**Kick-off: pocket compass for field geologists**

Our customers map rock outcrops alone, often in rain, with one hand on the rock. They need one pocket instrument that gives the bearing of a distant point and the slope or dip of a surface. We have nothing to sell them. Please design a geological pocket compass with a built-in slope gauge. We expect to make 4,000 a year.

**What it must do**
- The user sees the target and the bearing together. The bearing scale covers the full circle in 1° divisions, at least 0.4 mm apart.
- The needle settles within 5 s.
- Magnetic declination can be set to any value from outside, and stays set.
- Slopes are measured to 90° either way and read to a quarter of a degree. The reading must stay put when the instrument is lifted off the rock.
- When it is packed, jolts of up to 20 g must not hammer the needle's bearing.

**Size and handling**
- Closed, no more than 90 x 80 x 38 mm, and no more than 180 g.
- It must fit our existing tripod clamp. Its two jaws are 2.5 mm thick and 15 mm long, reach 1 mm into opposite sides, and open to 75 mm.
- Rough hands: a cover, if there is one, takes 50 N on its free edge when fully open. Any sight that folds out takes 20 N at its tip, and any outside control 30 N at its end, in the direction it turns.
- It works in steady rain. It isn't for diving.

**Markets and cost**
We start in Europe and North America. Other magnetic zones follow, so allow for a different needle balance. Factory cost should be 60 euros or less, with tooling spread over five years. Processes and suppliers are open.

## Design

Two instruments have to share one pocket. The bearing scale sets the plan size: 360 divisions of 0.4 mm need a reading edge at least 46 mm across. The slope gauge wants a scale nearly as large. Side by side in 90 mm, with three 4 mm walls, each gets 39 mm, or 0.34 mm per degree. That fails, so I stack them on one axis. The slope scale lies on the floor of a round well, the needle turns above it, and the bearing ring surrounds the needle's tips. The ring is 63 mm outside and 52.6 mm inside, which gives 0.46 mm per degree. The case around it is 70 mm wide, so the tripod jaws pass over it.

To see target and needle together I use a mirror in the lid, with a sighting line and a clear window, and a long folding sight opposite. The sight reaches 59 mm from its pin and folds over the glass. A small peep sight is hinged at its tip and another sight on the lid.

**Reading a slope and keeping it**

A free pendulum would be the simplest slope gauge, but it loses its reading when the case leaves the rock. I use a bubble level on a carrier, turned by a lever under the case. The user centres the bubble, lifts the instrument and reads it. The vernier divides 11° into six steps; each is 10 minutes short of 2°, so it reads to 10 minutes. A bought wave washer presses with about 8.5 N, and its friction holds the setting. A round level on the same carrier serves for holding the case flat.

The brass spindle runs in an 8 mm bore in the floor. If someone squeezes the lever, it lands on a boss after 0.2 mm, while the needle has 0.5 mm under the glass, so the needle isn't pinched.

**A needle that settles, on a point that lasts**

Liquid damping would surround the levels with fluid, and every shaft seal would have to hold it in for years. Instead a 15 mm ring magnet turns in a copper cup with 0.6 mm walls. Eddy currents brake the swing and vanish at rest. I estimate 3.9 s to settle.

The magnet hangs below the pivot's point, which keeps the needle upright. The point must be hard, so it is hardened stainless steel, which is magnetic. I therefore carry it on a brass post that passes through the magnet, and the steel starts 1.7 mm above it. Every other metal part nearby is brass, bronze, copper, aluminium or non-magnetic stainless.

Closing the lid must lift the needle without a separate action. The lid pushes a pin down by 1.8 mm. The pin rocks a bronze strip, which raises a sleeve on the post and presses the needle's cap against the glass. The first 0.5 mm is free travel, and about the last 1 mm bends the strip, so tolerances don't matter much. The strip then lifts with about 1.5 N. Needle, sleeve and cup weigh 5.5 g, so they stay up to 1.5 / (0.0055 x 9.81) = 28 g.

The strip's arms are 27.5 and 9 mm, so the pin needs 4.6 N, plus 2.6 N for its return spring. That acts 16 mm from the lid's hinge and asks 7.2 x 16 / 77 = 1.5 N of the latch. The latch is a sprung prong on the lid sight that clips on the long sight's pin and should let go at about 7 N.

**Declination through a small hole**

Turning the scale by a rotating bezel would need a moving seal 206 mm round. A geared shaft through the wall needs one 25 mm round. A 10-tooth pinion drives 114 teeth under the ring, so one turn moves the scale 31.6° and there is no end stop. An M2 screw in the shaft's groove keeps the shaft in and locks it. A wavy bronze spring holds the ring on its ledge.

**The case and what it has to take**

The two case mouldings are 30% glass-filled PBT and weigh about 75 g. The same shapes in die-cast aluminium would weigh 75 x 2.7 / 1.53 = 132 g and bring the whole to nearly 200 g, over the limit. Machining them from solid would also work against the cost aim. Moulding suits 4,000 a year and asks for draft and cored corners. The split rings' grooves are undercuts, so they are milled afterwards, with the ring's race; the cross holes are drilled.

The open lid is a crowbar. With 50 N at its far end, 79 mm from the pin, and a stop heel 5 mm below the pin, the pin sees 50 x 79 / 5 = 790 N. A 3 mm heel would make it 1,300 N. Over about 53 mm² of eye in the body the mean stress is 15 MPa.

The long sight with 20 N at its tip loads its heels with 20 x 59 / 3.6 = 330 N. Its weakest section, just past its eyes where the hollow for the lid sight begins, has a modulus of about 17 mm³ and sees 20 x 56 / 17 = 66 MPa. That rules out unfilled nylon, so it is 30% glass-filled. The lid sight is still unfilled because its prong must flex. The lever's 30 N becomes 30 x 24.5 / 15 = 49 N on a stop peg, or 24 MPa at its root.

The other small mouldings are nylon or acetal. Scales and pointer are laser-cut aluminium, anodised and then engraved so that the lines show bright. Shafts and small fittings are turned brass. Glass, mirror, levels, magnet, jewel, coiled hinge pins, screw, insert, washers, vent membrane and O-rings are bought in stock forms where possible.

**Putting it together**

The insert and slope scale go into the bare body, and the vent's membrane is stuck on underneath. The spindle, with lever, seal and washer, comes up from below; the carrier with its levels drops on its flats, and the post screws in above. Then come the lift strip, the pin with its seal, spring and bush, the sleeve with its cup, the pinion shaft and screw, and the bearing ring. The needle is built outside, and its magnet is turned until the pointer reads a known bearing before the glue sets. Needle, ring spring, index ring, O-ring, glass and split ring follow. The sights and lid are pinned on last.

**Check against the brief**

- Closed size: met, 81.7 x 70 x 34 mm over the hinge lugs, within 90 x 80 x 38 mm.
- Mass: met. The pieces come to about 140 g, and the 163 g I carry in the specification is also under 180 g.
- Target and bearing seen together: provided by the mirror; to be tried in the field.
- Bearing scale: met, full circle, 0.46 mm per degree at the reading edge, where 0.4 mm is asked.
- Settling in 5 s: estimated 3.9 s, to be tested.
- Declination: any value, met; holding is by screw, to be tested.
- Slope: 92° each way and 10-minute reading, met against 90° and 15 minutes. The levels have no trimming screws, so their accuracy rests on their seats and must be tested, as must the friction that holds the reading.
- Jolts of 20 g: not yet shown for the latch, and to be tested. The lock holds to 28 g. A jolt that throws the 45 g of lid and mirror open adds 0.045 x 20 x 9.81 / 2 = 4.4 N to the latch's 1.5 N, which makes 5.9 N. A prong 3 mm wide would let go at about 5 N, and I have no figure for the hinge's friction, which would have to hold the rest. So the prong is 4.2 mm wide and lets go at 5 x 4.2 / 3 = 7 N, and the lid opens harder for it. Moist nylon loses more than half its stiffness, so the prong must still be worked out wet. A hard drop can still bring jewel and point together.
- Tripod clamp: met. The slots are 1.2 mm deep, narrow from 3.3 to 2.8 mm, and run 17 mm along the flats, for jaws of 1, 2.5 and 15 mm.
- Loads of 50 N on the lid, 20 N on the long sight and 30 N on the lever: not fully shown; to be tested. The 15 MPa at the lid's pin and 24 MPa at the peg are far below this PBT's 130 MPa or so. The lid's wall by the heel, 1.7 mm thick at the mirror ring's groove, has still to be worked out. The long sight's 66 MPa is below the 110 MPa or so of moist glass-filled nylon, but its hollow's sharp corner needs a radius. The peep sight meets its 20 N, with 20 x 12.9 / 9.5 = 27 MPa in the long sight's fork that holds it. The small lid sight misses its 20 N: where its leaf leaves the hinge it would see 20 x 12.6 / 2.5 = 100 MPa, too much for unfilled nylon. Before release it needs a thicker leaf of glass-filled nylon, with a separate sprung prong. A 2 mm leaf would see 20 x 12.6 / 3.9 = 65 MPa, but it has only 1.9 mm to fold into, between the lid's notch and the long sight. That room, and how a prong of 7 N is held in a hinge 5.9 mm wide, have still to be worked out.
- Rain: the window, both shafts and the lock pin have O-rings, sealant closes the thread through the spindle, and a membrane covers the vent; to be tested.
- Magnetic zones: met by the size of a glued balance weight, on either arm. It is 30 mg for the first markets, against a downward field of 40 microtesla, and the user can't slide it.
- Cost: not costed. Quotes for pieces, assembly and tooling, the last spread over 20,000 instruments, must be added up against the 60 euros. The moulded case, laser-cut scales and bought stock parts serve it.

In a sealed well, changes of pressure would load the glass: at 3,000 m with 1.2 x 0.03 x (32 / 1.5)² = 16 MPa, which is too much for days on end, and a burst could cut the user. So a 1.4 mm hole through the floor and the slope scale vents the well, under a waterproof membrane in a recess beneath the case. The membrane must pass the rain test too, and mud has to be wiped off it.

One more weak spot remains. The declination shaft stands about 1.4 mm proud of its corner without a shoulder, so a drop there goes into its small screw. That stays open: the bore needs a step for the shaft to land on.

The model doesn't yet have these changes needed before release: it still has the unfilled lid sight with its thin leaf and one-piece prong, the sharp corner in the long sight and the plain bore.

design.py (build123d, millimetres) builds the pieces and their assembly, and ends with product, the parts list, where each made piece names the folder of its shop programs. Part 1 of 2:

FILE: design.py
"""Geological pocket transit: compass, clinometer, mirror lid and folding sights."""
from math import acos, asin, atan, cos, degrees, pi, radians, sin, tan

from build123d import *


# Body
WIDTH, LENGTH, CORNER_R, DRAFT = 70, 71, 40, 2
BOTTOM, FLOOR, LEDGE, SEAT, RIM = 2.5, 5, 14.2, 17.3, 23  # heights
WELL_R, RACE_R, MOUTH_R, GROOVE_R = 26.2, 31.55, 33, 33.6
WALL, EDGE, SIDE_PLAY = 2.5, 0.5, 0.15
TRIPOD_Y, TRIPOD_Z, TRIPOD_H, TRIPOD_DEEP = 1, 13.7, 3.4, 1.2
NAIL_ARC, NAIL_H, NAIL_DEEP = 26, 2.2, 1.3
VENT_R, VENT_D, VENT_DISC_D, VENT_T, VENT_SINK = 23.2, 1.4, 5, 0.3, 0.5  # a hole through floor and scale, clear of the scale's glue, and its membrane
FOOT_R, ROOF, HIGH_ROOF = WELL_R + 3.3, LEDGE - WALL, RIM - 3.3
CORING = [  # pockets in the underside: inner radius, inset from the outline, middle, arc, foot, roof
    *[(FOOT_R, 2.4, corner + k * 34.5, 17 if k else 44, BOTTOM, ROOF) for corner in (45, 225, 315) for k in (-1, 0, 1)],
    *[(MOUTH_R + 1, 2.7, corner, 42, ROOF, HIGH_ROOF) for corner in (45, 225, 315)],
    *[(FOOT_R, 2.4, middle, arc, BOTTOM, roof) for middle, arc, roof in ((104, 24, ROOF), (133, 24, 6.3), (163, 30, ROOF))],
    *[(MOUTH_R + 1, 2.7, middle, arc, BOTTOM, HIGH_ROOF) for middle, arc in ((115.5, 5), (152, 7))],
]

# Lid
LID_H, RECESS_R, NOTCH_W, NOTCH_H = 11, 33.4, 26, 3.5
MIRROR_Z, MIRROR_D, MIRROR_T, MIRROR_CLIP_W = 6.6, 66, 2, 1.4
POCKET_R, POCKET_DEEP, POCKET_ARC, POCKET_PITCH = (34.8, 38.3), 8.5, 11.5, 14.3
WINDOW_Y, WINDOW_L, WINDOW_W = 24.3, 11.5, 9

# Hinges: coiled spring pins press outward in all their eyes, and this friction holds each setting
HINGE_Y, HINGE_R, HINGE_HALF, HINGE_SPLIT, HEEL = 38.3, 2.6, 15.3, 8.6, 3
STOP_HEEL = 5
ARM_HEEL, ARM_HEEL_LAND = (6.5, 9.8), (2.8, 4.4)  # span of the long sight's heels, and how far under the pin they bear
LID_STOP, ARM_STOP, PEEP_STOP, LID_SIGHT_STOP = 184.3, -10, 95, 185  # angles at which the hinges' heels meet
LID_PIN_D, PIN_D, PEEP_PIN_D, PIN_TIGHT = 2.5, 2, 1.5, 0.15  # ISO 8751 pins: nominal sizes, and how much larger they are when free
PEEP_EYE_D = PEEP_PIN_D + 0.05  # the small sights turn on their pins, which stay in the tighter outer eyes
SIGHT_Y, SIGHT_Z, LID_SIGHT_Z, LUG_R = -38.3, 23.5, 6.1, 2.5
INNER_LUG, OUTER_LUG, LID_LUG = (2.3, 6.1), (12.4, 15.4), (3.1, 6)

# Sights
ARM_L, ARM_T, ARM_FACE, TIP_HALF, TONGUE_HALF = 57.5, 3.2, 0.5, 6.25, 3
SHOULDER, WAIST, SLOT_W, SLOT_ENDS = 8, 42, 5.6, (8, 53)
PEEP_AT, PEEP_D, PEEP_TAIL, POINT = 5, 3, 2.4, 1.6
LEAF_AT, LEAF_R, LEAF_T = 7.2, 6.2, 1.6
FORK_W, FORK_GAP, PRONG_T, BARB = 4.2, PIN_D + 0.2, (1.2, 0.8), 0.55  # the latch lets go at about 7 N; its slit and barb
TIP_Z, FORK_AT = ARM_FACE - ARM_T / 2, RIM + LID_SIGHT_Z - SIGHT_Z

# Window
GLASS_Z, GLASS_D, GLASS_T = 19.8, 65.5, 1.5
ZERO_R, ZERO_H = 30.4, 2.1
SEAL_LEG = 2.05  # of the triangular groove that squeezes a 63 x 1.5 O-ring by a fifth on glass and wall
CLIP_W, CLIP_T, CLIP_ARC, CLIP_GROOVE = 1.8, 0.8, 345, 0.9
KEY_W, KEY_H = 2.4, 1

# Azimuth ring and its drive
RING_R, RING_T, TICK_ANGLE, TICK_DEEP = (26.3, 31.5), 2.5, 60, 0.15
ADJUSTER_AT, ADJUSTER_D, SCREW_R = 127, 8, 37
RING_SPRING_R, RING_SPRING_T, RING_WAVES = (30.4, 31.4), 0.35, 6  # presses the ring on its ledge with 4 N
WAVE_FREE = 1  # free height of both wave springs
MODULE, PRESSURE, PINION_TEETH, BACKLASH = 0.5, 25, 10, 0.05
RING_TEETH, GAP_ANGLE, TOOTH_DEEP, TEETH_FROM, TIP_CLEAR = 114, 60, 1.1, 28, 0.3  # vee gaps at the pinion's base pitch
PINION_FROM, PINION_L, STUB_D, STUB_L = 28.3, 3.5, 3, 3.5
PLUG_D, PLUG_L, NECK_D, NECK_W, STUB_HOLE = 7.9, 9.2, 5.2, 2.3, 4.5
GLAND_D, GLAND_W, GLAND_AT = 6.35, 1.4, 1.6  # for O-rings of 1 mm cord
DRIVER_W, DRIVER_DEEP = 1, 1.2
SCREW_D, SCREW_L, SCREW_SINK = 2, 6, 3  # ISO 4762 M2 x 6, whose tip bears before its head does
INSERT_D, INSERT_L = 3, 3  # M2 heat-set insert
PINION_D, PLUG_FROM = MODULE * (PINION_TEETH + 2), PINION_FROM + PINION_L
ADJUSTER_Z = LEDGE + TOOTH_DEEP - TIP_CLEAR - PINION_D / 2
SCREW_Z = ADJUSTER_Z + NECK_D / 2 + SCREW_L

# Clinometer
SCALE_R, SCALE_T = 25.8, 0.5
SCALE_BORE, SCALE_KEY_R, SCALE_KEY_D = 11.1, 24, 3  # the bearing's boss centres the scale, and a peg sets its zero
GLUE_R, GLUE_LINE = (9, 22), 0.1  # the scale's glue lies in this recess, so that the scale bears on the bare floor
CARRIER_H, CARRIER_R, DECK, DECK_T = 2, 8.5, 0.2, 1.3
VERNIER_R, VERNIER_ARC, BEVEL = (17.2, 20.3), 60, 9
TUBE_X, TUBE_Z, TUBE_D, TUBE_L = 12.7, 2.3, 4, 18
BULL_R, BULL_AT, BULL_D, BULL_H = 16.2, -61, 10, 6
BULL_Z = DECK + 0.8  # floor of the round vial's socket
SPINDLE_D, SPINDLE_FLATS, SPINDLE_BORE, SPINDLE_L, HEAD_D, HEAD_T = 7.96, 6, 8, 7, 11, 0.8
BEARING_D, BEARING_TOP, SPINDLE_GLAND, FLATS_Z = 11, 6.2, 3.6, 6.4
THRUST_D, END_FLOAT = 14.6, 0.2  # a pressed lever lands on this boss long before the needle meets the glass
WAVE_R, WAVE_T = (7.5, 10.5), 0.2
HANDLE_Z, HANDLE_T, HANDLE_L, HANDLE_W = 0.3, 1.6, 21, 5
PEG_R, PEG_D, SWING = 15, 3, 92
SCALE_Z, THRUST_Z = FLOOR + SCALE_T, HANDLE_Z + HANDLE_T + END_FLOAT

# Needle
HUB_Z, HUB_D, HUB_H, DISC_D, DISC_T, BANDS = 12.4, 8, 3.8, 15.8, 0.8, (2.3, 4.8)
POINTER_R, POINTER_W, POINTER_T, PAD_R, PAD_D = 25.7, 1.8, 0.5, 21.3, 4.2
CAP_H, BOSS_D, BOSS_H = 2, 4, 0.6
CUP_D, CUP_H, CUP_T, CUP_R, CUP_HOLE = 18.5, 3.8, 0.6, 1.2, 3.3
THREAD_D, THREAD_PITCH, SHANK_L, RELIEF_D, RELIEF_W = 4, 0.7, 7, 3.1, 1.1  # M4
FLANGE_D, FLANGE_T, SPANNER_R, SPANNER_D = 10, 0.8, 3.5, 1.2
POST_D, POST_TOP, POST_HOLE = 1.96, 15.9, 0.8  # only this brass post passes through the magnet
PIVOT_Z, PIVOT_D, PIVOT_L, POINT_L, POINT_R = 14.1, 0.78, 3, 0.65, 0.05  # the steel point stands above the magnet's field
SPIGOT_L, JEWEL_D, JEWEL_H, JEWEL_CONE, JEWEL_HOLE = 3, 2.5, 1.2, 0.6, 4.5
MAGNET_D, MAGNET_BORE, MAGNET_FLATS, MAGNET_T = 15, 10, 8, 1.5  # magnetised along its flats, which key it roughly in line with the pointer
MAGNET_TRIM = 0.5  # play across the flats, within which the magnet is turned until the pointer reads true, and bonded
LUG_W, LUG_DEEP = 2, 0.9  # lugs that key the pointer on the hub
WEIGHT_D, WEIGHT_T = 3, 0.5  # 30 mg on the south arm offset a downward field of 40 microtesla; other zones take other sizes
ADAPTER_Z, POINTER_Z = SCALE_Z + CARRIER_H, HUB_Z + HUB_H

# Needle lock
LOCK_AT, BUTTON_R, BUTTON_D, BUTTON_PROUD, BUSH_D = 142, 36.5, 3, 1.8, 4.6
LEVER_W, LEVER_T, PASSAGE_W, FULCRUM_Z = 2, 0.6, 3.3, 12.5
BUSH_TOP, BUSH_BORE, BUSH_ROOM, COLLAR_Z, COLLAR_D, COLLAR_T = 22.7, 3.2, 3.9, 21.7, 3.7, 0.6
PUSHER_D, FREE_TRAVEL = 2, 0.5  # the last 1 mm of the stroke bends the lever, which then lifts with 1.5 N
PACKING_Z, PACKING_D, WASHER_Z, WASHER_T = 14.5, 3.6, 15.8, 0.3  # gland of a 2 x 1 O-ring under an ISO 7092 washer
SPRING_D, SPRING_WIRE, SPRING_COILS, SPRING_FREE = 3.7, 0.4, 4.5, 6.4
FULCRUM_R, LEVER_END, TOE_W, TOE_L, EYE_D, EYE_HOLE = 27.5, 37.2, 1.4, 4, 5, 2.7
LEVER_KNEE, LEVER_RISE, LEVER_BEND_R = 10, 16, 1.2
EYE_SLOPE = 3  # the eye is ridged across its middle, and so lifts the sleeve on its axis
PASSAGE_Z, PASSAGE_D, PASSAGE_SLANT, PASSAGE_DEEP = 11, 3.2, 25, 6.2
SLEEVE_D, SLEEVE_BORE, SLEEVE_L, SLEEVE_FOOT = 3.2, 2, 4.2, 0.4
SPRING_Z = WASHER_Z + WASHER_T
SPRING_L, BUSH_L = COLLAR_Z - COLLAR_T - SPRING_Z, BUSH_TOP - SPRING_Z
LEVER_Z = ADAPTER_Z + FLANGE_T + FLANGE_D / 2 * tan(radians(EYE_SLOPE)) + LEVER_T / 2
SLEEVE_Z = LEVER_Z + LEVER_T / 2
SLEEVE_GAP = POINTER_Z + POINTER_T - SPIGOT_L - SLEEVE_Z - SLEEVE_L
NEEDLE_LIFT = GLASS_Z - (POINTER_Z + POINTER_T + CAP_H + BOSS_H)

# Fits: interference of pressed pieces, play on the diameter of mouldings and across keys; a reamed hole is drilled under size, and deeper than it is reamed
PRESS, FINE_PRESS, PLAY, KEY_PLAY, REAM_STOCK, REAM_SHORT = 0.03, 0.02, 0.2, 0.04, 0.1, 0.5

LID_OPEN, ARM_UP, PEEP_UP, LID_SIGHT_OUT, NORTH = 76, 15, 70, 33, 136

UP = (Align.CENTER, Align.CENTER, Align.MIN)
DOWN = (Align.CENTER, Align.CENTER, Align.MAX)
OUTWARD = (Align.MIN, Align.CENTER)


def polar(r, angle):
    return r * cos(radians(angle)), r * sin(radians(angle))


def outline(inset=0):
    """The case in plan: four flats and four round corners."""
    with BuildSketch() as plan:
        Circle(CORNER_R - inset)
        Rectangle(WIDTH - 2 * inset, LENGTH - 2 * inset, mode=Mode.INTERSECT)
        fillet(plan.vertices(), 4)
    return plan.sketch


def sector(r0, r1, middle, arc):
    with BuildSketch() as plan:
        with BuildLine():
            inner = CenterArc((0, 0), r0, middle - arc / 2, arc)
            outer = CenterArc((0, 0), r1, middle - arc / 2, arc)
            Line(inner @ 0, outer @ 0)
            Line(inner @ 1, outer @ 1)
        make_face()
    return plan.sketch


def core_pins(plan, height, angle=1):
    """Tapering cores that stand on a sketch."""
    with BuildPart() as pins:
        for face in plan.faces():
            pin = extrude(face, height, dir=(0, 0, 1), mode=Mode.PRIVATE).solid()
            add(pin.draft(pin.faces().sort_by(Axis.Z)[1:-1], Plane.XY, angle))
    return pins.part


def turned(*profile):
    """A solid of revolution about z from (radius, z) corners."""
    with BuildPart() as part:
        with BuildSketch(Plane.XZ):
            with BuildLine():
                Polyline(*profile, close=True)
            make_face()
        revolve(axis=Axis.Z)
    return part.part


def rod(d, length):
    return turned((0, 0), (d / 2, 0), (d / 2, length), (0, length))


def tube(outside, bore, length):
    return turned((bore / 2, 0), (outside / 2, 0), (outside / 2, length), (bore / 2, length))


def drilled(d, deep):
    return turned((0, 0), (d / 2, 0), (d / 2, deep), (0, deep + 0.3 * d))


def reamed(d, deep, tight=0):
    return drilled(d - REAM_STOCK, deep) + rod(d - tight, deep - REAM_SHORT)


def lead_in(d):
    """Eases an O-ring into a bore whose mouth lies on z = 0."""
    return turned((0, 0), (d / 2 + 0.3, 0), (d / 2 - 0.3, 1.2), (0, 1.2))


def wave_face(radii, t, waves):
    """The underside of a wave spring at its free height."""
    swing = (WAVE_FREE - t) / 2
    angles = [k * 45 / waves for k in range(8 * waves)]
    rims = [Edge.make_spline([(*polar(r, a), swing * cos(radians(waves * a)) - t / 2) for a in angles], periodic=True) for r in radii]
    return Face.make_surface_from_curves(*rims)


def split_ring(width):
    """Flat wire that springs into a groove."""
    with BuildPart() as ring:
        add(sector(GROOVE_R - width, GROOVE_R, CLIP_ARC / 2, CLIP_ARC))
        extrude(amount=CLIP_T)
    return ring.part


def lug(span, y, z, r, *foot):
    """A hinge lug between two x: a half round about (y, z) on a foot of (y, z) corners, with draft on its cheeks."""
    way = 1 if foot[0][1] < z else -1
    with BuildPart() as part:
        with BuildSketch(Plane.YZ):
            with BuildLine():
                ThreePointArc((y - r, z), (y, z + way * r), (y + r, z))
                Polyline((y + r, z), *foot, (y - r, z))
            make_face()
        extrude(amount=WIDTH, both=True)
        with BuildSketch(Plane.XZ):
            lean = 15 * tan(radians(0.6))
            with BuildLine():
                Polyline((span[0], z + 3 * way), (span[0], z), (span[0] + lean, z - 15 * way),
                         (span[1] - lean, z - 15 * way), (span[1], z), (span[1], z + 3 * way), close=True)
            make_face()
        extrude(amount=LENGTH, both=True, mode=Mode.INTERSECT)
    return part.part


def both_sides(span):
    return span, (-span[1], -span[0])


def pin_hole(y, z, d):
    with BuildPart() as hole:
        with Locations((0, y, z)):
            Cylinder(d / 2, 40, rotation=(0, 90, 0))
    return hole.part


def vee(length, deep, angle):
    """A vee groove under z = 0, along +x."""
    half = deep * tan(radians(angle / 2))
    with BuildPart() as groove:
        with BuildSketch(Plane.YZ):
            with BuildLine():
                Polyline((0, -deep), (2 * half, deep), (-2 * half, deep), close=True)
            make_face()
        extrude(amount=length, dir=(1, 0, 0))
    return groove.part


def tick_marks(ticks, face):
    """Engraved lines from (angle, inner radius, outer radius), on a face that is given by its place on +x."""
    grooves = {length: vee(length, TICK_DEEP, TICK_ANGLE) for length in {r1 - r0 for _, r0, r1 in ticks}}
    return [Rot(0, 0, a) * face * Pos(r0, 0, 0) * grooves[r1 - r0] for a, r0, r1 in ticks]


def tick_length(degree):
    return 2.8 if degree % 10 == 0 else 2.3 if degree % 5 == 0 else 1.7


AZIMUTH_TICKS = [(a, RING_R[0] - 0.1, RING_R[0] + tick_length(a)) for a in range(360)]
DEGREE_TICKS = [(180 + a, 19.3, 19.8 + tick_length(a)) for a in range(-90, 91)]
GRADE_TICKS = [(180 + degrees(atan(g / 100)), 13.6 if g % 20 == 0 else 14.5, 17.5) for g in range(-100, 101, 5)]
POINTER_TICKS = [(0, PAD_R - 1.2, POINTER_R - 1), (180, PAD_R + 1.2, POINTER_R - 1)]  # the longer line marks north
ADJUSTER = Plane((0, 0, ADJUSTER_Z), x_dir=(0, 0, 1), z_dir=(*polar(1, ADJUSTER_AT), 0))
ADJUSTER_MOUTH = ADJUSTER.offset(CORNER_R - 0.2).location * Rot(180, 0, 0)
PASSAGE = Plane((*polar(MOUTH_R, LOCK_AT), FULCRUM_Z + 0.35),
                z_dir=(*polar(cos(radians(PASSAGE_SLANT)), LOCK_AT), -sin(radians(PASSAGE_SLANT)))).offset(-3)
PEG_AT = SWING + degrees(asin((HANDLE_W + PEG_D) / 2 / PEG_R))


def tripod_slot():
    """Takes one jaw of the ball-and-socket tripod mount."""
    with BuildPart() as slot:
        with BuildSketch(Plane.YZ.offset(WIDTH / 2 - 0.3 - TRIPOD_DEEP)):
            with Locations((TRIPOD_Y + 0.3, TRIPOD_Z)):
                Rectangle(LENGTH, TRIPOD_H - 0.6, align=OUTWARD)
        with BuildSketch(Plane.YZ.offset(WIDTH / 2)):
            with Locations((TRIPOD_Y, TRIPOD_Z)):
                Rectangle(LENGTH + 0.6, TRIPOD_H, align=OUTWARD)
        loft()
    return slot.part


def nail_notches():
    with BuildPart() as notches:
        with BuildSketch(Plane.XY.offset(RIM - NAIL_H)):
            add([sector(CORNER_R - NAIL_DEEP, CORNER_R + 1, a, NAIL_ARC) for a in (225, 315)])
        extrude(amount=NAIL_H + 1)
    return notches.part

def make_body(machined=True):
    with BuildPart() as body:
        with BuildSketch(Plane((0, 0, RIM), x_dir=(1, 0, 0), z_dir=(0, 0, -1))):
            add(outline())
        extrude(amount=RIM - BOTTOM, taper=DRAFT)
        fillet(body.edges().filter_by(Plane.XY), EDGE)
        add(nail_notches(), mode=Mode.SUBTRACT)
        add([tripod_slot(), tripod_slot().mirror(Plane.YZ)], mode=Mode.SUBTRACT)

        # Knuckle of the lid's hinge, whose heel stops the lid, and the lugs of the long sight
        back, front = LENGTH / 2 - 1, 1 - LENGTH / 2
        add(lug((-HINGE_SPLIT, HINGE_SPLIT), HINGE_Y, RIM, HINGE_R, (HINGE_Y + HINGE_R, RIM - STOP_HEEL), (back, RIM - STOP_HEEL - 2), (back, RIM)))
        with BuildSketch(Plane.XY.offset(RIM - STOP_HEEL - 2), mode=Mode.PRIVATE) as hollows:  # core the heel
            with Locations((-HINGE_SPLIT / 2 + 0.5, HINGE_Y - 0.8), (HINGE_SPLIT / 2 - 0.5, HINGE_Y - 0.8)):
                Rectangle(5, 3.4)
        add(core_pins(hollows.sketch, STOP_HEEL - 1), mode=Mode.SUBTRACT)
        for span, toe in ((OUTER_LUG, 12.5), (INNER_LUG, 16)):
            for side in both_sides(span):
                add(lug(side, SIGHT_Y, SIGHT_Z, LUG_R, (SIGHT_Y + LUG_R, RIM), (front, RIM), (front, toe), (SIGHT_Y - LUG_R, SIGHT_Z - 2)))
        with Locations(*[(way * sum(INNER_LUG) / 2, SIGHT_Y, SIGHT_Z + LUG_R) for way in (1, -1)]):
            Hole(1.4, 0.3)  # ejector pads

        # Well, with the ledges of the azimuth ring and the zero ring
        race = RACE_R if machined else RACE_R - 0.25
        add(turned((0, FLOOR), (SCALE_R + 0.15, FLOOR), (WELL_R, LEDGE), (race, LEDGE), (race, SEAT), (MOUTH_R - 0.1, SEAT),
                   (MOUTH_R, RIM - 0.3), (MOUTH_R + 0.3, RIM), (0, RIM)), mode=Mode.SUBTRACT)
        with Locations((0, -RACE_R, SEAT)):
            Box(KEY_W + PLAY, 2.5, KEY_H + PLAY, align=DOWN, mode=Mode.SUBTRACT)

        # Bearing of the spindle, its thrust boss, and the peg and glue recess of the clinometer scale
        with Locations((0, 0, THRUST_Z)):
            Cylinder(THRUST_D / 2, FLOOR - THRUST_Z, align=UP)
            Cylinder(BEARING_D / 2, BEARING_TOP - THRUST_Z, align=UP)
            add([lead_in(SPINDLE_BORE), rod(SPINDLE_BORE if machined else SPINDLE_BORE - 0.5, BEARING_TOP)], mode=Mode.SUBTRACT)
        with Locations((0, -SCALE_KEY_R, FLOOR)):
            Cylinder((SCALE_KEY_D - KEY_PLAY) / 2, SCALE_T, align=UP)
        with Locations((0, 0, FLOOR - GLUE_LINE)):
            add(tube(2 * GLUE_R[1], 2 * GLUE_R[0], GLUE_LINE), mode=Mode.SUBTRACT)

        # Slot, fulcrum and bore of the needle lock
        with Locations(Rot(0, 0, LOCK_AT)):
            for r0, z in ((WELL_R - 1, FULCRUM_Z), (FULCRUM_R, PASSAGE_Z)):
                with Locations((r0, 0, z)):
                    Box(MOUTH_R - 0.3 - r0, PASSAGE_W, SEAT - z, align=(*OUTWARD, Align.MIN), mode=Mode.SUBTRACT)
        with Locations((*polar(BUTTON_R, LOCK_AT), RIM)):
            Cone(BUSH_D / 2 - 0.25, BUSH_D / 2 - 0.15, RIM - WASHER_Z, align=DOWN, mode=Mode.SUBTRACT)
            Cone((PUSHER_D + PLAY) / 2, (PUSHER_D + PLAY) / 2 + 0.12, RIM - PASSAGE_Z + 1, align=DOWN, mode=Mode.SUBTRACT)

        # Seat of the retaining screw's insert, and the mouth of the adjuster's bore
        with Locations((*polar(SCREW_R, ADJUSTER_AT), RIM)):
            CounterBoreHole(INSERT_D / 2, SCREW_D, SCREW_SINK, SCREW_SINK + INSERT_L + 0.3)
        add(ADJUSTER_MOUTH * lead_in(ADJUSTER_D), mode=Mode.SUBTRACT)

        # Underside: foot ring, stops of the rear lever, and pockets that core the wall
        add(turned((WELL_R + 0.1, 0), (FOOT_R - 0.1, 0), (FOOT_R, BOTTOM), (WELL_R, BOTTOM)))
        with Locations(*[(*polar(PEG_R, 180 + way * PEG_AT), BOTTOM) for way in (1, -1)]):
            Cylinder(PEG_D / 2, BOTTOM - EDGE, align=DOWN)
        with Locations((VENT_R, 0, BOTTOM)):  # vent, and the recess of its membrane
            Cylinder(VENT_D / 2, FLOOR, align=UP, mode=Mode.SUBTRACT)
            Cylinder((VENT_DISC_D + PLAY) / 2, VENT_SINK, align=UP, mode=Mode.SUBTRACT)
        for r, inset, middle, arc, foot, roof in CORING:
            with BuildSketch(mode=Mode.PRIVATE) as pocket:
                add(sector(r, CORNER_R, middle, arc))
                add(outline(inset), mode=Mode.INTERSECT)
            with Locations((0, 0, foot)):
                add(core_pins(pocket.sketch, roof - foot), mode=Mode.SUBTRACT)

        if machined:
            with Locations((0, 0, GLASS_Z + GLASS_T + CLIP_T)):
                Cylinder(GROOVE_R, CLIP_GROOVE, align=DOWN, mode=Mode.SUBTRACT)
            add([pin_hole(HINGE_Y, RIM, LID_PIN_D), pin_hole(SIGHT_Y, SIGHT_Z, PIN_D)], mode=Mode.SUBTRACT)
            with Locations((*polar(BUTTON_R, LOCK_AT), RIM)):
                CounterBoreHole(PACKING_D / 2, BUSH_D / 2, RIM - WASHER_Z, RIM - PACKING_Z)
            with Locations((*polar(SCREW_R, ADJUSTER_AT), RIM)):
                Hole((SCREW_D + PLAY) / 2, RIM - ADJUSTER_Z)
            with Locations(ADJUSTER.offset(WELL_R - 2)):
                Cylinder(ADJUSTER_D / 2, 20, align=UP, mode=Mode.SUBTRACT)
            with Locations(PASSAGE):
                add(drilled(PASSAGE_D, PASSAGE_DEEP), mode=Mode.SUBTRACT)  # passage of the lift lever
    return body.part


def make_lid(machined=True):
    """Its face lies on z = 0."""
    with BuildPart() as lid:
        with BuildSketch():
            add(outline())
        extrude(amount=LID_H, taper=DRAFT)
        fillet(lid.edges().filter_by(Plane.XY), EDGE)
        with BuildSketch(mode=Mode.PRIVATE) as pockets:
            add([sector(*POCKET_R, corner + k * POCKET_PITCH, POCKET_ARC) for corner in range(45, 360, 90) for k in (-1, 0, 1)])
            Rectangle(WIDTH - 2.6, LENGTH - 3.6, mode=Mode.INTERSECT)
            fillet(pockets.vertices(), 0.9)
        add(core_pins(pockets.sketch, POCKET_DEEP), mode=Mode.SUBTRACT)
        Cone(RECESS_R, MIRROR_D / 2 + 0.15, MIRROR_Z + MIRROR_T, align=UP, mode=Mode.SUBTRACT)
        with BuildSketch():
            with Locations((0, WINDOW_Y)):
                SlotOverall(WINDOW_L, WINDOW_W, rotation=90)
        extrude(amount=LID_H, mode=Mode.SUBTRACT)
        with BuildSketch():
            with Locations((0, -LENGTH / 2)):
                Rectangle(NOTCH_W, 12)
        extrude(amount=NOTCH_H, taper=DRAFT, mode=Mode.SUBTRACT)
        back, front = LENGTH / 2 - 1, 1 - LENGTH / 2
        for side in both_sides((HINGE_SPLIT + SIDE_PLAY, HINGE_HALF)):
            add(lug(side, HINGE_Y, 0, HINGE_R, (HINGE_Y + HINGE_R, HEEL), (back, 6), (back, 0)))
        for side in both_sides(LID_LUG):
            with BuildSketch(Plane.YZ.offset(side[0])):
                with Locations((SIGHT_Y, LID_SIGHT_Z)):
                    Circle(LUG_R)
                    Rectangle(front - SIGHT_Y, 2 * LUG_R, align=OUTWARD)
                with BuildLine():
                    Polyline((SIGHT_Y - LUG_R / 2, LID_SIGHT_Z + LUG_R * cos(pi / 6)), (front, LID_H - 0.2), (front, LID_SIGHT_Z), close=True)
                make_face()
            extrude(amount=side[1] - side[0])
        pad = SIGHT_Y + (LUG_R - 0.1) * sum(polar(1, LID_SIGHT_STOP - 180))
        with Locations((0, pad, LID_SIGHT_Z)):  # the lid sight's heel stops on this pad
            Box(2 * LID_LUG[0], front - pad, LUG_R, align=(Align.CENTER, Align.MIN, Align.MIN))
        if machined:
            with Locations((0, 0, MIRROR_Z)):
                Cylinder(GROOVE_R, CLIP_GROOVE, align=DOWN, mode=Mode.SUBTRACT)
            add([pin_hole(HINGE_Y, 0, LID_PIN_D), pin_hole(SIGHT_Y, LID_SIGHT_Z, PEEP_PIN_D)], mode=Mode.SUBTRACT)
    return lid.part


def make_long_sight(machined=True):
    """Reaches along -y from its pin."""
    half, under = OUTER_LUG[0] - SIDE_PLAY, ARM_FACE - ARM_T
    with BuildPart() as arm:
        with BuildSketch(Plane.YZ):
            with BuildLine():
                Polyline((0, ARM_FACE), (-ARM_L, ARM_FACE), (-ARM_L, under), (-SHOULDER, under), (0, 0.1 - LUG_R), close=True)
            make_face()
            Circle(LUG_R - 0.1)
            with Locations((-ARM_L, TIP_Z)):
                Circle(ARM_T / 2)
        extrude(amount=half, both=True)
        with BuildSketch() as flank:
            with BuildLine():
                TangentArc((TIP_HALF, -WAIST), (half, -SHOULDER), tangent=(0, 1))
                Polyline((half, -SHOULDER), (half + 1, -SHOULDER), (half + 1, -ARM_L - 2), (TIP_HALF, -ARM_L - 2), (TIP_HALF, -WAIST))
            make_face()
            mirror(about=Plane.YZ)
            with Locations((0, -sum(SLOT_ENDS) / 2)):
                RectangleRounded(SLOT_W, SLOT_ENDS[1] - SLOT_ENDS[0], 2.2)
            Rectangle(2 * (INNER_LUG[1] + SIDE_PLAY), 2 * LUG_R + 0.8)
            with Locations((0, -ARM_L)):
                Rectangle(2 * (TONGUE_HALF + SIDE_PLAY), 2 * PEEP_TAIL + 1.2)
        extrude(amount=ARM_T, both=True, mode=Mode.SUBTRACT)

        # Two heels lie flat on the body's front when the sight is fully open
        wall = [Vector(-SIGHT_Y - LENGTH / 2 + (h + RIM - SIGHT_Z) * tan(radians(DRAFT)), -h).rotate(Axis.Z, ARM_STOP) for h in ARM_HEEL_LAND]
        for side in both_sides(ARM_HEEL):
            add(lug(side, 0, 0, LUG_R - 0.1, *[(p.X, p.Y) for p in wall], (0.8, wall[1].Y), (-1.2, -2)))
        with Locations((0, -LUG_R - 0.2, TIP_Z)):  # room for the folded lid sight
            Box(2 * LEAF_R + 1, LEAF_AT + LEAF_R - 2, ARM_T, align=(Align.CENTER, Align.MAX, Align.MAX), mode=Mode.SUBTRACT)
        with Locations(*[(way * x, -y, ARM_FACE) for x, y in ((8, 6.3), (4.7, 28.6), (4.4, 51)) for way in (1, -1)]):
            Hole(1, 0.1)  # ejector pads
        if machined:
            add([pin_hole(0, 0, PIN_D), pin_hole(-ARM_L, TIP_Z, PEEP_PIN_D)], mode=Mode.SUBTRACT)
    return arm.part


def sighting_point():
    with BuildSketch() as point:
        Trapezoid(2, POINT + 0.2, 64, align=(Align.CENTER, Align.MIN))
    return point.sketch


def make_peep_sight(machined=True):
    """Reaches along -y from its pin."""
    clear = ARM_T / 2 + 0.15
    with BuildPart() as peep:
        with BuildSketch():
            with BuildLine():
                ThreePointArc((TIP_HALF, -PEEP_AT), (0, -PEEP_AT - TIP_HALF), (-TIP_HALF, -PEEP_AT))
                Polyline((-TIP_HALF, -PEEP_AT), (-TIP_HALF, -clear), (-TONGUE_HALF, -clear), (-TONGUE_HALF, PEEP_TAIL),
                         (TONGUE_HALF, PEEP_TAIL), (TONGUE_HALF, -clear), (TIP_HALF, -clear), (TIP_HALF, -PEEP_AT))
            make_face()
        extrude(amount=ARM_T / 2, both=True)
        fillet(peep.edges().filter_by(Axis.X).group_by(Axis.Y)[-1], 0.8)
        with BuildSketch():
            with Locations((0, 0.2 - PEEP_AT - TIP_HALF)):
                add(sighting_point(), rotation=180)
        extrude(amount=LEAF_T)
        with Locations((0, -PEEP_AT - 0.6, ARM_T / 2)):
            CounterSinkHole(PEEP_D / 2, PEEP_D / 2 + 0.8, counter_sink_angle=60)
        with Locations((0, -1.6, -ARM_T / 2)):
            Cylinder(1.5, 0.1, align=UP, mode=Mode.SUBTRACT)  # ejector pad
        if machined:
            add(pin_hole(0, 0, PEEP_EYE_D), mode=Mode.SUBTRACT)
    return peep.part


def make_lid_sight(machined=True):
    """Folded into the lid: the leaf reaches along +y, and the fork clips on the long sight's pin and latches the lid."""
    top, half, r = NOTCH_H - LID_SIGHT_Z, LID_LUG[0] - SIDE_PLAY, LUG_R - 0.1
    under, jaw, tip = top - LEAF_T, FORK_GAP / 2, -FORK_AT - 2
    with BuildPart() as sight:
        with BuildSketch(Plane.YZ):
            Circle(r)
            with BuildLine():
                Polyline((-r, 0), (-r, -r), (jaw, -r), (r, under), (r, 0), close=True)  # the square corner is the heel
            make_face()
        extrude(amount=half, both=True)
        with BuildSketch(Plane.XY.offset(under)):
            with BuildLine():
                ThreePointArc((LEAF_R, LEAF_AT), (0, LEAF_AT + LEAF_R), (-LEAF_R, LEAF_AT))
                Polyline((-LEAF_R, LEAF_AT), (-LEAF_R, LEAF_AT - 1), (-half, r), (half, r), (LEAF_R, LEAF_AT - 1), (LEAF_R, LEAF_AT))
            make_face()
            with Locations((0, LEAF_AT + LEAF_R - 0.2)):
                add(sighting_point())
        extrude(amount=LEAF_T)
        with Locations((0, LEAF_AT, top)):
            CounterSinkHole(PEEP_D / 2, PEEP_D / 2 + 0.4, counter_sink_angle=60)
        with BuildSketch(Plane.YZ):
            with BuildLine():
                Polyline((-jaw - PRONG_T[0], -r), (-jaw - PRONG_T[1], tip), (-jaw - 0.3, tip), (BARB - jaw, -FORK_AT - 0.8),
                         (BARB - jaw, -FORK_AT - 0.7), (-jaw, -FORK_AT - 0.25), (-jaw, -r), close=True)  # sprung prong
            make_face()
            with BuildLine():
                Polyline((jaw, -r), (jaw, -FORK_AT - 0.6), (r - 0.35, tip + 0.6), (r - 0.05, tip + 0.6), (r, under), close=True)  # its flare folds the sight home
            make_face()
        extrude(amount=FORK_W / 2, both=True)
        with BuildSketch(Plane.YZ):
            with Locations((0, -r)):
                RectangleRounded(FORK_GAP, 0.8, 0.3)  # rounds the prong's root
        extrude(amount=half, both=True, mode=Mode.SUBTRACT)
        if machined:
            add(pin_hole(0, 0, PEEP_EYE_D), mode=Mode.SUBTRACT)
    return sight.part


def make_zero_ring():
    """Its cone wedges the window's O-ring against both the glass and the well's wall."""
    r, shoulder = MOUTH_R - 0.3, GLASS_Z - SEAT - SEAL_LEG + 0.25
    with BuildPart() as ring:
        add(turned((ZERO_R, 0), (r, 0), (r, shoulder), (r + shoulder - ZERO_H, ZERO_H), (ZERO_R, ZERO_H)))
        with BuildSketch():  # index
            with BuildLine():
                Polyline((-1.2, -ZERO_R - 0.3), (1.2, -ZERO_R - 0.3), (0.1, 2 - ZERO_R), (-0.1, 2 - ZERO_R), close=True)
            make_face()
        extrude(amount=0.8)
        with Locations((0, 0.45 - r, 0)):
            Box(KEY_W, 0.8, KEY_H, align=DOWN)  # key
    return ring.part


def make_azimuth_ring():
    half = TOOTH_DEEP * tan(radians(GAP_ANGLE / 2))
    with BuildPart() as gap:
        with Locations((TEETH_FROM, 0)):
            add(vee(RING_R[1] - TEETH_FROM + 1, TOOTH_DEEP, GAP_ANGLE), rotation=(180, 0, 0))
            Cone(half, 0, TOOTH_DEEP, align=UP)
    with BuildPart() as ring:
        add(tube(2 * RING_R[1], 2 * RING_R[0], RING_T))
        with PolarLocations(0, RING_TEETH, ADJUSTER_AT):
            add(gap.part, mode=Mode.SUBTRACT)
        add(tick_marks(AZIMUTH_TICKS, Pos(0, 0, RING_T)), mode=Mode.SUBTRACT)
    return ring.part


def creased_ring(radii, wave, t):
    """Even ramps, t thick, that rise and fall by wave about z = 0 and meet in creases."""
    rims = [Helix(2 * RING_WAVES * wave, wave, r, center=(0, 0, -(wave + t) / 2)).edge() for r in radii]
    ramp = Solid.extrude(Face.make_surface_from_curves(*rims), (0, 0, t))
    with BuildPart() as ring:
        with PolarLocations(0, RING_WAVES, 180 / RING_WAVES):
            add([ramp, ramp.mirror(Plane.XZ)])
    return ring.part


def make_ring_spring():
    """Lies between the zero ring and the azimuth ring, and is drawn at its free height; the hard strip takes its set at the creases."""
    return creased_ring(RING_SPRING_R, WAVE_FREE - RING_SPRING_T, RING_SPRING_T)


def make_pinion():
    pitch = MODULE * PINION_TEETH / 2
    base, root, tip = pitch * cos(radians(PRESSURE)), pitch - 1.25 * MODULE, PINION_D / 2

    def flank(r, way):
        roll = acos(min(base / r, 1))
        half = (pi * MODULE / 2 - BACKLASH) / 2 / pitch + tan(radians(PRESSURE)) - radians(PRESSURE) - tan(roll) + roll
        return polar(r, way * degrees(half))

    with BuildPart() as pinion:
        with BuildSketch() as tooth:
            with BuildLine():
                for way in (1, -1):
                    ThreePointArc(flank(base, way), flank(pitch, way), flank(tip, way))
                Line(flank(tip, 1), flank(tip, -1))
                Polyline(flank(base, 1), (0, 0), flank(base, -1))
            make_face()
        with BuildSketch():
            Circle(root)
            with PolarLocations(0, PINION_TEETH):
                add(tooth.sketch)
        extrude(amount=PINION_L)
        r, end = (STUB_D + PRESS) / 2, PINION_L + STUB_L
        add(turned((0, PINION_L), (r, PINION_L), (r, end - 0.3), (r - 0.3, end), (0, end)))
    return pinion.part


def make_adjuster():
    r, neck = PLUG_D / 2, SCREW_R - PLUG_FROM - NECK_W / 2
    with BuildPart() as plug:
        add(turned((0, 0), (r - 0.2, 0), (r, 0.2), (r, PLUG_L - 0.4), (r - 0.4, PLUG_L), (0, PLUG_L)))
        for z, d, w in ((GLAND_AT, GLAND_D, GLAND_W), (neck, NECK_D, NECK_W)):
            with Locations((0, 0, z)):
                add(tube(ADJUSTER_D, d, w), mode=Mode.SUBTRACT)
        add(reamed(STUB_D, STUB_HOLE), mode=Mode.SUBTRACT)
        with Locations((0, 0, PLUG_L)):
            Box(ADJUSTER_D, DRIVER_W, DRIVER_DEEP, align=DOWN, mode=Mode.SUBTRACT)
    return plug.part


def make_clinometer_scale():
    with BuildPart() as plate:
        add(tube(2 * SCALE_R, SCALE_BORE, SCALE_T))
        with BuildSketch():
            with Locations((0, -SCALE_R)):
                SlotCenterToCenter(2 * (SCALE_R - SCALE_KEY_R), SCALE_KEY_D, rotation=90)
            with Locations((VENT_R, 0)):
                Circle(VENT_D / 2)
        extrude(amount=SCALE_T, mode=Mode.SUBTRACT)
        add(tick_marks(DEGREE_TICKS + GRADE_TICKS, Pos(0, 0, SCALE_T)), mode=Mode.SUBTRACT)
    return plate.part

def make_spindle():
    """Its knurled head is pressed into the rear lever, and its flats turn the carrier."""
    r = SPINDLE_D / 2
    with BuildPart() as spindle:
        add(turned((0, 0), ((HEAD_D + PRESS) / 2, 0), ((HEAD_D + PRESS) / 2, HEAD_T), (r, HEAD_T), (r, SPINDLE_L - 0.3), (r - 0.3, SPINDLE_L), (0, SPINDLE_L)))
        with Locations((0, 0, SPINDLE_GLAND - HANDLE_Z)):
            add(tube(HEAD_D, GLAND_D, GLAND_W), mode=Mode.SUBTRACT)
        with BuildSketch(Plane.XY.offset(FLATS_Z - HANDLE_Z)):
            Rectangle(HEAD_D, HEAD_D)
            Rectangle(HEAD_D, SPINDLE_FLATS, mode=Mode.SUBTRACT)
        extrude(amount=CARRIER_H, mode=Mode.SUBTRACT)
        Hole(THREAD_D / 2)  # M4
    return spindle.part


def make_rear_lever():
    with BuildPart() as lever:  # under the body
        with BuildSketch():
            Circle(WAVE_R[1] + 0.5)
            Rectangle(HANDLE_L, HANDLE_W, align=(Align.MAX, Align.CENTER))
            with Locations((-HANDLE_L, 0)):
                Circle(HANDLE_W / 2 + 1)
        extrude(amount=HANDLE_T)
        with Locations(Rot(180, 0, 0)):
            CounterBoreHole((SPINDLE_BORE + PLAY) / 2, HEAD_D / 2, HEAD_T)
    return lever.part


def carrier_hollows():
    """Open to the underside: room for the bearing's boss, and a tunnel whose vee roof lines up the long vial."""
    half, apex = (TUBE_D + PLAY) / 2, TUBE_D / 2 / cos(pi / 4)
    with BuildPart() as hollows:
        with BuildSketch(Plane.XZ.shift_origin((TUBE_X, 0, TUBE_Z))):
            with BuildLine():
                flank = Polyline((0, -TUBE_Z), (half + 0.05, -TUBE_Z), (half, apex - half), (apex - half, half), (0, half))
                mirror(flank, about=Plane.YZ)
            make_face()
        extrude(amount=TUBE_L / 2 + 0.1, both=True)
        Cylinder(BEARING_D / 2 + 0.3, FLATS_Z - SCALE_Z, align=UP)
    return hollows.part


def make_carrier():
    inner, outer = VERNIER_R
    top = DECK + DECK_T
    with BuildPart() as carrier:
        with BuildSketch(Plane.XY.offset(DECK)) as deck:
            add(sector(5, outer, 180, VERNIER_ARC))
            fillet(deck.vertices().group_by(Axis.X)[0], 2)
            Circle(CARRIER_R - 1)
            Rectangle(TUBE_X, TUBE_L - 2, align=OUTWARD)
            with Locations(Rot(0, 0, BULL_AT)):
                Rectangle(BULL_R, BULL_D, align=OUTWARD)
            add(sector(10.5, inner - 0.7, 180, VERNIER_ARC - 16), mode=Mode.SUBTRACT)  # window on the grade scale
            with BuildLine():
                Polyline((-10, -1.3), (-10, 1.3), (-14.3, 0.15), (-14.3, -0.15), close=True)  # its index
            make_face()
        extrude(amount=DECK_T)
        add(turned((inner, top), (outer + 1, top - (outer + 1 - inner) * tan(radians(BEVEL))), (outer + 1, top)), mode=Mode.SUBTRACT)
        Cylinder(CARRIER_R, CARRIER_H, align=UP)
        with BuildSketch(Plane.XZ):
            with Locations((TUBE_X, TUBE_Z)):
                Circle(TUBE_D / 2 + 1.1)
                Rectangle(TUBE_D + 2.2, TUBE_Z, align=(Align.CENTER, Align.MAX))
            split(bisect_by=Plane.XZ.offset(-DECK), keep=Keep.BOTTOM)
        extrude(amount=TUBE_L / 2 - 1, both=True)
        with Locations((*polar(BULL_R, BULL_AT), DECK)):
            Cone(BULL_D / 2 + 1.15, BULL_D / 2 + 1.05, BULL_Z - DECK + BULL_H - 0.4, align=UP)
        with Locations((*polar(BULL_R, BULL_AT), BULL_Z)):
            Cone((BULL_D + PLAY) / 2, (BULL_D + PLAY) / 2 + 0.06, BULL_H, align=UP, mode=Mode.SUBTRACT)
        add(carrier_hollows(), mode=Mode.SUBTRACT)
        with BuildSketch():
            Circle((SPINDLE_BORE + KEY_PLAY) / 2)
            Rectangle(2 * SPINDLE_D, SPINDLE_FLATS + PLAY / 2, mode=Mode.INTERSECT)
            with Locations((TUBE_X, 0)):
                SlotOverall(9, 2.8, rotation=90)
        extrude(amount=BULL_H, mode=Mode.SUBTRACT)
        vernier = [(180 + k * 11 / 6, 1.4 if k % 3 else 0.2, outer - inner + 0.2) for k in range(-6, 7)]  # six steps in 11 degrees read to 10 minutes
        add(tick_marks(vernier, Pos(inner, 0, top) * Rot(0, BEVEL, 0)), mode=Mode.SUBTRACT)
    return carrier.part


def make_adapter():
    """Clamps the carrier on the spindle; its post guides the lift sleeve, and the pivot stands on the floor of the hole in its top."""
    r, post, top = THREAD_D / 2, POST_D / 2, POST_TOP - ADAPTER_Z
    with BuildPart() as adapter:
        add(turned((0, -SHANK_L), (r - 0.5, -SHANK_L), (r, 0.5 - SHANK_L), (r, -RELIEF_W), (RELIEF_D / 2, -RELIEF_W), (RELIEF_D / 2, 0),
                   (FLANGE_D / 2, 0), (FLANGE_D / 2, FLANGE_T), (post, FLANGE_T), (post, top - 0.2), (post - 0.2, top), (0, top)))
        with Locations((0, 0, top)):
            Hole(POST_HOLE / 2, POST_TOP - PIVOT_Z)
        with PolarLocations(SPANNER_R, 2):
            Hole(SPANNER_D / 2)  # for a pin spanner
    return adapter.part


def make_pivot():
    nose = (POINT_R * cos(pi / 6), PIVOT_L - POINT_R / 2)
    with BuildPart() as pivot:
        with BuildSketch(Plane.XZ):
            with BuildLine():
                Polyline((0, PIVOT_L), (0, 0), (PIVOT_D / 2, 0), (PIVOT_D / 2, PIVOT_L - POINT_L), nose)
                TangentArc((0, PIVOT_L), nose, tangent=(1, 0))  # the polished point
            make_face()
        revolve(axis=Axis.Z)
    return pivot.part


def make_lift_sleeve():
    with BuildPart() as sleeve:
        Cylinder(EYE_D / 2, SLEEVE_FOOT, align=UP)
        Cylinder(SLEEVE_D / 2, SLEEVE_L, align=UP)
        Hole(SLEEVE_BORE / 2)
    return sleeve.part


def cup_form(inset, height):
    with BuildPart() as form:
        with Locations((0, 0, inset)):
            Cylinder(CUP_D / 2 - inset, height - inset, align=UP)
        fillet(form.edges().sort_by(Axis.Z)[0], CUP_R + CUP_T - inset)
    return form.part


def make_damper():
    with BuildPart() as cup:
        add(cup_form(0, CUP_H))
        add(cup_form(CUP_T, CUP_H), mode=Mode.SUBTRACT)
        Hole(CUP_HOLE / 2)
    return cup.part


def make_needle_hub(machined=True):
    with BuildPart() as hub:
        Cylinder(DISC_D / 2, DISC_T + 0.2, align=UP)
        with BuildSketch(Plane.XY.offset(DISC_T)):
            Circle(DISC_D)
            Rectangle(2 * DISC_D, 2 * BANDS[1], mode=Mode.SUBTRACT)
            Rectangle(2 * DISC_D, 2 * BANDS[0])
        extrude(amount=1, mode=Mode.SUBTRACT)
        Cylinder(HUB_D / 2, HUB_H, align=UP)
        with BuildSketch():
            Circle((MAGNET_BORE - PLAY) / 2)
            Rectangle(MAGNET_D, MAGNET_FLATS - MAGNET_TRIM, mode=Mode.INTERSECT)
        extrude(amount=-MAGNET_T)
        with BuildSketch(Plane.XY.offset(HUB_H)):
            with GridLocations(0, HUB_D, 1, 2):
                Rectangle(LUG_W, 2 * LUG_DEEP - PLAY)
            Circle(HUB_D / 2, mode=Mode.INTERSECT)
        extrude(amount=POINTER_T - 0.1)
        Hole(BOSS_D / 2 if machined else BOSS_D / 2 - 0.3)
    return hub.part


def pointer_plan():
    with BuildSketch() as plan:
        Circle(HUB_D / 2)
        Rectangle(2 * PAD_R, POINTER_W)
        with BuildLine():
            Polyline((PAD_R + 0.8, -1.9), (POINTER_R, -0.2), (POINTER_R, 0.2), (PAD_R + 0.8, 1.9), close=True)
        make_face()
        with Locations((PAD_R, 0)):
            Circle(PAD_D / 2)
        mirror(about=Plane.YZ)
        with GridLocations(0, HUB_D, 1, 2):
            Rectangle(LUG_W, 2 * LUG_DEEP, mode=Mode.SUBTRACT)
        Circle((BOSS_D + PRESS + PLAY) / 2, mode=Mode.SUBTRACT)
    return plan.sketch


def make_pointer():
    with BuildPart() as pointer:
        add(pointer_plan())
        extrude(amount=POINTER_T)
        add(tick_marks(POINTER_TICKS, Pos(0, 0, POINTER_T)), mode=Mode.SUBTRACT)
    return pointer.part


def make_balance_weight():
    return rod(WEIGHT_D, WEIGHT_T)


def make_needle_cap():
    """Houses the jewel; its knurled spigot is pressed into the hub and clamps the pointer."""
    spigot = (BOSS_D + PRESS) / 2
    with BuildPart() as cap:
        Cylinder(HUB_D / 2, CAP_H, align=UP)
        Cylinder(BOSS_D / 2, CAP_H + BOSS_H, align=UP)
        Cylinder(spigot, SPIGOT_L, align=DOWN)
        chamfer(cap.edges().sort_by(Axis.Z)[0], 0.2)
        with Locations((0, 0, -SPIGOT_L)):
            add(reamed(JEWEL_D, JEWEL_HOLE, FINE_PRESS), mode=Mode.SUBTRACT)
    return cap.part


def lever_plan(length):
    """The narrow toe lies in the lift pin's hole."""
    with BuildSketch() as plan:
        with BuildLine():
            flank = [(0, LEVER_W / 2), (length - TOE_L - 1, LEVER_W / 2), (length - TOE_L, TOE_W / 2), (length, TOE_W / 2)]
            Polyline(*flank, *[(x, -y) for x, y in reversed(flank)], close=True)
        make_face()
        fillet(plan.vertices().group_by(Axis.X)[-1], 0.5)
        Circle(EYE_D / 2)
        Circle(EYE_HOLE / 2, mode=Mode.SUBTRACT)
    return plan.sketch


def lever_path():
    """The middle of the strip seen from the side, with the eye's ridge at the origin."""
    slope, rise = tan(radians(EYE_SLOPE)), FULCRUM_Z + LEVER_T / 2 - LEVER_Z
    crest = LEVER_KNEE + (rise + LEVER_KNEE * slope) / tan(radians(LEVER_RISE))
    with BuildLine() as path:
        FilletPolyline((-EYE_D, -EYE_D * slope), (0, 0), (LEVER_KNEE, -LEVER_KNEE * slope), (crest, rise), (LEVER_END, rise), radius=LEVER_BEND_R + LEVER_T / 2)
    return path.wire()


def make_lift_lever():
    with BuildPart() as lever:
        with BuildSketch(Plane.XZ):
            trace(lever_path().edges(), LEVER_T)
        extrude(amount=EYE_D, both=True)
        add(lever_plan(LEVER_END))
        extrude(amount=FULCRUM_Z, both=True, mode=Mode.INTERSECT)
    return lever.part


def make_lift_pin():
    """z = 0 is the face of the collar that stops under the bush."""
    dome = RIM + BUTTON_PROUD - BUTTON_D / 2 - COLLAR_Z
    with BuildPart() as pin:
        Cylinder(BUTTON_D / 2, dome, align=UP)
        with Locations((0, 0, dome)):
            Sphere(BUTTON_D / 2)
        Cylinder(COLLAR_D / 2, COLLAR_T, align=DOWN)
        Cylinder(PUSHER_D / 2, COLLAR_Z - FULCRUM_Z - LEVER_T - FREE_TRAVEL, align=DOWN)
        chamfer(pin.edges().sort_by(Axis.Z)[0], 0.2)
    return pin.part


def make_lift_spring():
    return tube(SPRING_D, SPRING_D - 2 * SPRING_WIRE, SPRING_L)


def make_bush():
    """Knurled, and pressed in cold until it clamps the gland washer on its step; it houses the spring and the pin's collar."""
    r, room, roof = (BUSH_D + PRESS) / 2, BUSH_ROOM / 2, COLLAR_Z - SPRING_Z
    return turned((room, 0), (r - 0.1, 0), (r, 0.3), (r, BUSH_L), (BUSH_BORE / 2, BUSH_L), (BUSH_BORE / 2, roof), (room, roof))


def make_glass_ring():
    return split_ring(CLIP_W)


def make_mirror_ring():
    return split_ring(MIRROR_CLIP_W)


# Bought parts

def make_mirror():
    with BuildPart() as glass:
        Cylinder(MIRROR_D / 2, MIRROR_T, align=UP)
        Box(0.25, MIRROR_D, 0.1, align=UP, mode=Mode.SUBTRACT)  # sighting line
        with BuildSketch():
            with Locations((0, WINDOW_Y)):
                SlotOverall(WINDOW_L, WINDOW_W, rotation=90)
        extrude(amount=MIRROR_T, mode=Mode.SUBTRACT)
    return glass.part


def make_spring_pin(d, length):
    return Rot(0, 90, 0) * Pos(0, 0, -length / 2) * tube(d + PIN_TIGHT, 0.6 * d, length)


def make_round_vial():
    with BuildPart() as vial:
        Cylinder(BULL_D / 2, BULL_H, align=UP)
        with Locations((0, 0, BULL_H - 0.1)):
            add(tube(5.6, 5, 0.1), mode=Mode.SUBTRACT)  # centring circle
    return vial.part


def make_long_vial():
    with BuildPart() as vial:
        Cylinder(TUBE_D / 2, TUBE_L)
        fillet(vial.edges().filter_by(GeomType.CIRCLE), 0.8)
        with Locations((0, 0, -2.6), (0, 0, 2.4)):
            add(tube(TUBE_D + 1, TUBE_D - 0.2, 0.2), mode=Mode.SUBTRACT)  # centring lines
    return vial.part


def make_magnet():
    with BuildPart() as magnet:
        Cylinder(MAGNET_D / 2, MAGNET_T, align=UP)
        with BuildSketch():
            Circle(MAGNET_BORE / 2)
            Rectangle(MAGNET_D, MAGNET_FLATS, mode=Mode.INTERSECT)
        extrude(amount=MAGNET_T, mode=Mode.SUBTRACT)
    return magnet.part


def make_jewel():
    return turned((0, JEWEL_CONE + 0.02), (0.7, 0), (JEWEL_D / 2, 0), (JEWEL_D / 2, JEWEL_H), (0, JEWEL_H))


def make_screw():
    with BuildPart() as screw:
        add(turned((0, -SCREW_L), (0.75, -SCREW_L), (1, 0.25 - SCREW_L), (1, 0), (1.9, 0), (1.9, 1.8), (1.75, 2), (0, 2)))
        with BuildSketch(Plane.XY.offset(2)):
            RegularPolygon(0.75, 6, major_radius=False)
        extrude(amount=-1.1, mode=Mode.SUBTRACT)
    return screw.part


def make_insert():
    return turned((SCREW_D / 2, 0), (INSERT_D / 2, 0), (INSERT_D / 2, -INSERT_L), (SCREW_D / 2, -INSERT_L))


def make_wave_washer():
    """Its three waves press on the body and on the rear lever."""
    return Solid.extrude(wave_face(WAVE_R, WAVE_T, 3), (0, 0, WAVE_T))


def make_o_ring(bore, cord):
    return Torus((bore + cord) / 2, cord / 2)


LID = Pos(0, HINGE_Y, RIM) * Rot(-LID_OPEN, 0, 0) * Pos(0, -HINGE_Y, 0)
LID_SIGHT = LID * Pos(0, SIGHT_Y, LID_SIGHT_Z) * Rot(-LID_SIGHT_OUT, 0, 0)
ARM = Pos(0, SIGHT_Y, SIGHT_Z) * Rot(-ARM_UP, 0, 0)
PEEP = ARM * Pos(0, -ARM_L, TIP_Z) * Rot(-PEEP_UP, 0, 0)
NEEDLE, LOCK = Rot(0, 0, NORTH), Rot(0, 0, LOCK_AT)

if __name__ == "__main__":
    assembly = Compound(children=[
        Location() * make_body(),  # Body-1
        Pos(0, 0, FLOOR) * make_clinometer_scale(),  # Clinometer scale-1
        Pos(VENT_R, 0, BOTTOM + VENT_SINK - VENT_T) * rod(VENT_DISC_D, VENT_T),  # Vent-1
        Pos(0, 0, SPINDLE_GLAND + GLAND_W / 2) * make_o_ring(6, 1),  # Spindle seal-1
        Pos(0, 0, (BOTTOM + HANDLE_Z + HANDLE_T) / 2) * make_wave_washer(),  # Wave washer-1
        Pos(0, 0, HANDLE_Z) * make_spindle(),  # Spindle-1
        Pos(0, 0, HANDLE_Z) * make_rear_lever(),  # Rear lever-1
        Pos(0, 0, SCALE_Z) * make_carrier(),  # Carrier-1
        Pos(*polar(BULL_R, BULL_AT), SCALE_Z + BULL_Z) * make_round_vial(),  # Round vial-1
        Pos(TUBE_X, 0, SCALE_Z + TUBE_Z) * Rot(90, 0, 0) * make_long_vial(),  # Long vial-1
        Pos(0, 0, ADAPTER_Z) * make_adapter(),  # Adapter-1
        Pos(0, 0, PIVOT_Z) * make_pivot(),  # Pivot-1
        LOCK * Pos(0, 0, LEVER_Z) * make_lift_lever(),  # Lift lever-1
        LOCK * Pos(BUTTON_R, 0, (PACKING_Z + WASHER_Z) / 2) * make_o_ring(2, 1),  # Pin seal-1
        LOCK * Pos(BUTTON_R, 0, WASHER_Z) * tube(4.5, 2.2, WASHER_T),  # Gland washer-1
        LOCK * Pos(BUTTON_R, 0, SPRING_Z) * make_lift_spring(),  # Lift spring-1
        LOCK * Pos(BUTTON_R, 0, COLLAR_Z) * make_lift_pin(),  # Lift pin-1
        LOCK * Pos(BUTTON_R, 0, SPRING_Z) * make_bush(),  # Bush-1
        Pos(0, 0, SLEEVE_Z) * make_lift_sleeve(),  # Lift sleeve-1
        Pos(0, 0, SLEEVE_Z + SLEEVE_FOOT) * make_damper(),  # Damper-1
        NEEDLE * Pos(0, 0, HUB_Z) * make_needle_hub(),  # Needle hub-1
        NEEDLE * Pos(0, 0, HUB_Z - MAGNET_T) * make_magnet(),  # Magnet-1
        NEEDLE * Pos(0, 0, POINTER_Z) * make_pointer(),  # Pointer-1
        NEEDLE * Pos(-PAD_R, 0, POINTER_Z - WEIGHT_T) * make_balance_weight(),  # Balance weight-1
        Pos(0, 0, POINTER_Z + POINTER_T) * make_needle_cap(),  # Needle cap-1
        Pos(0, 0, PIVOT_Z + PIVOT_L - JEWEL_CONE) * make_jewel(),  # Jewel-1

        Pos(0, 0, LEDGE) * make_azimuth_ring(),  # Azimuth ring-1
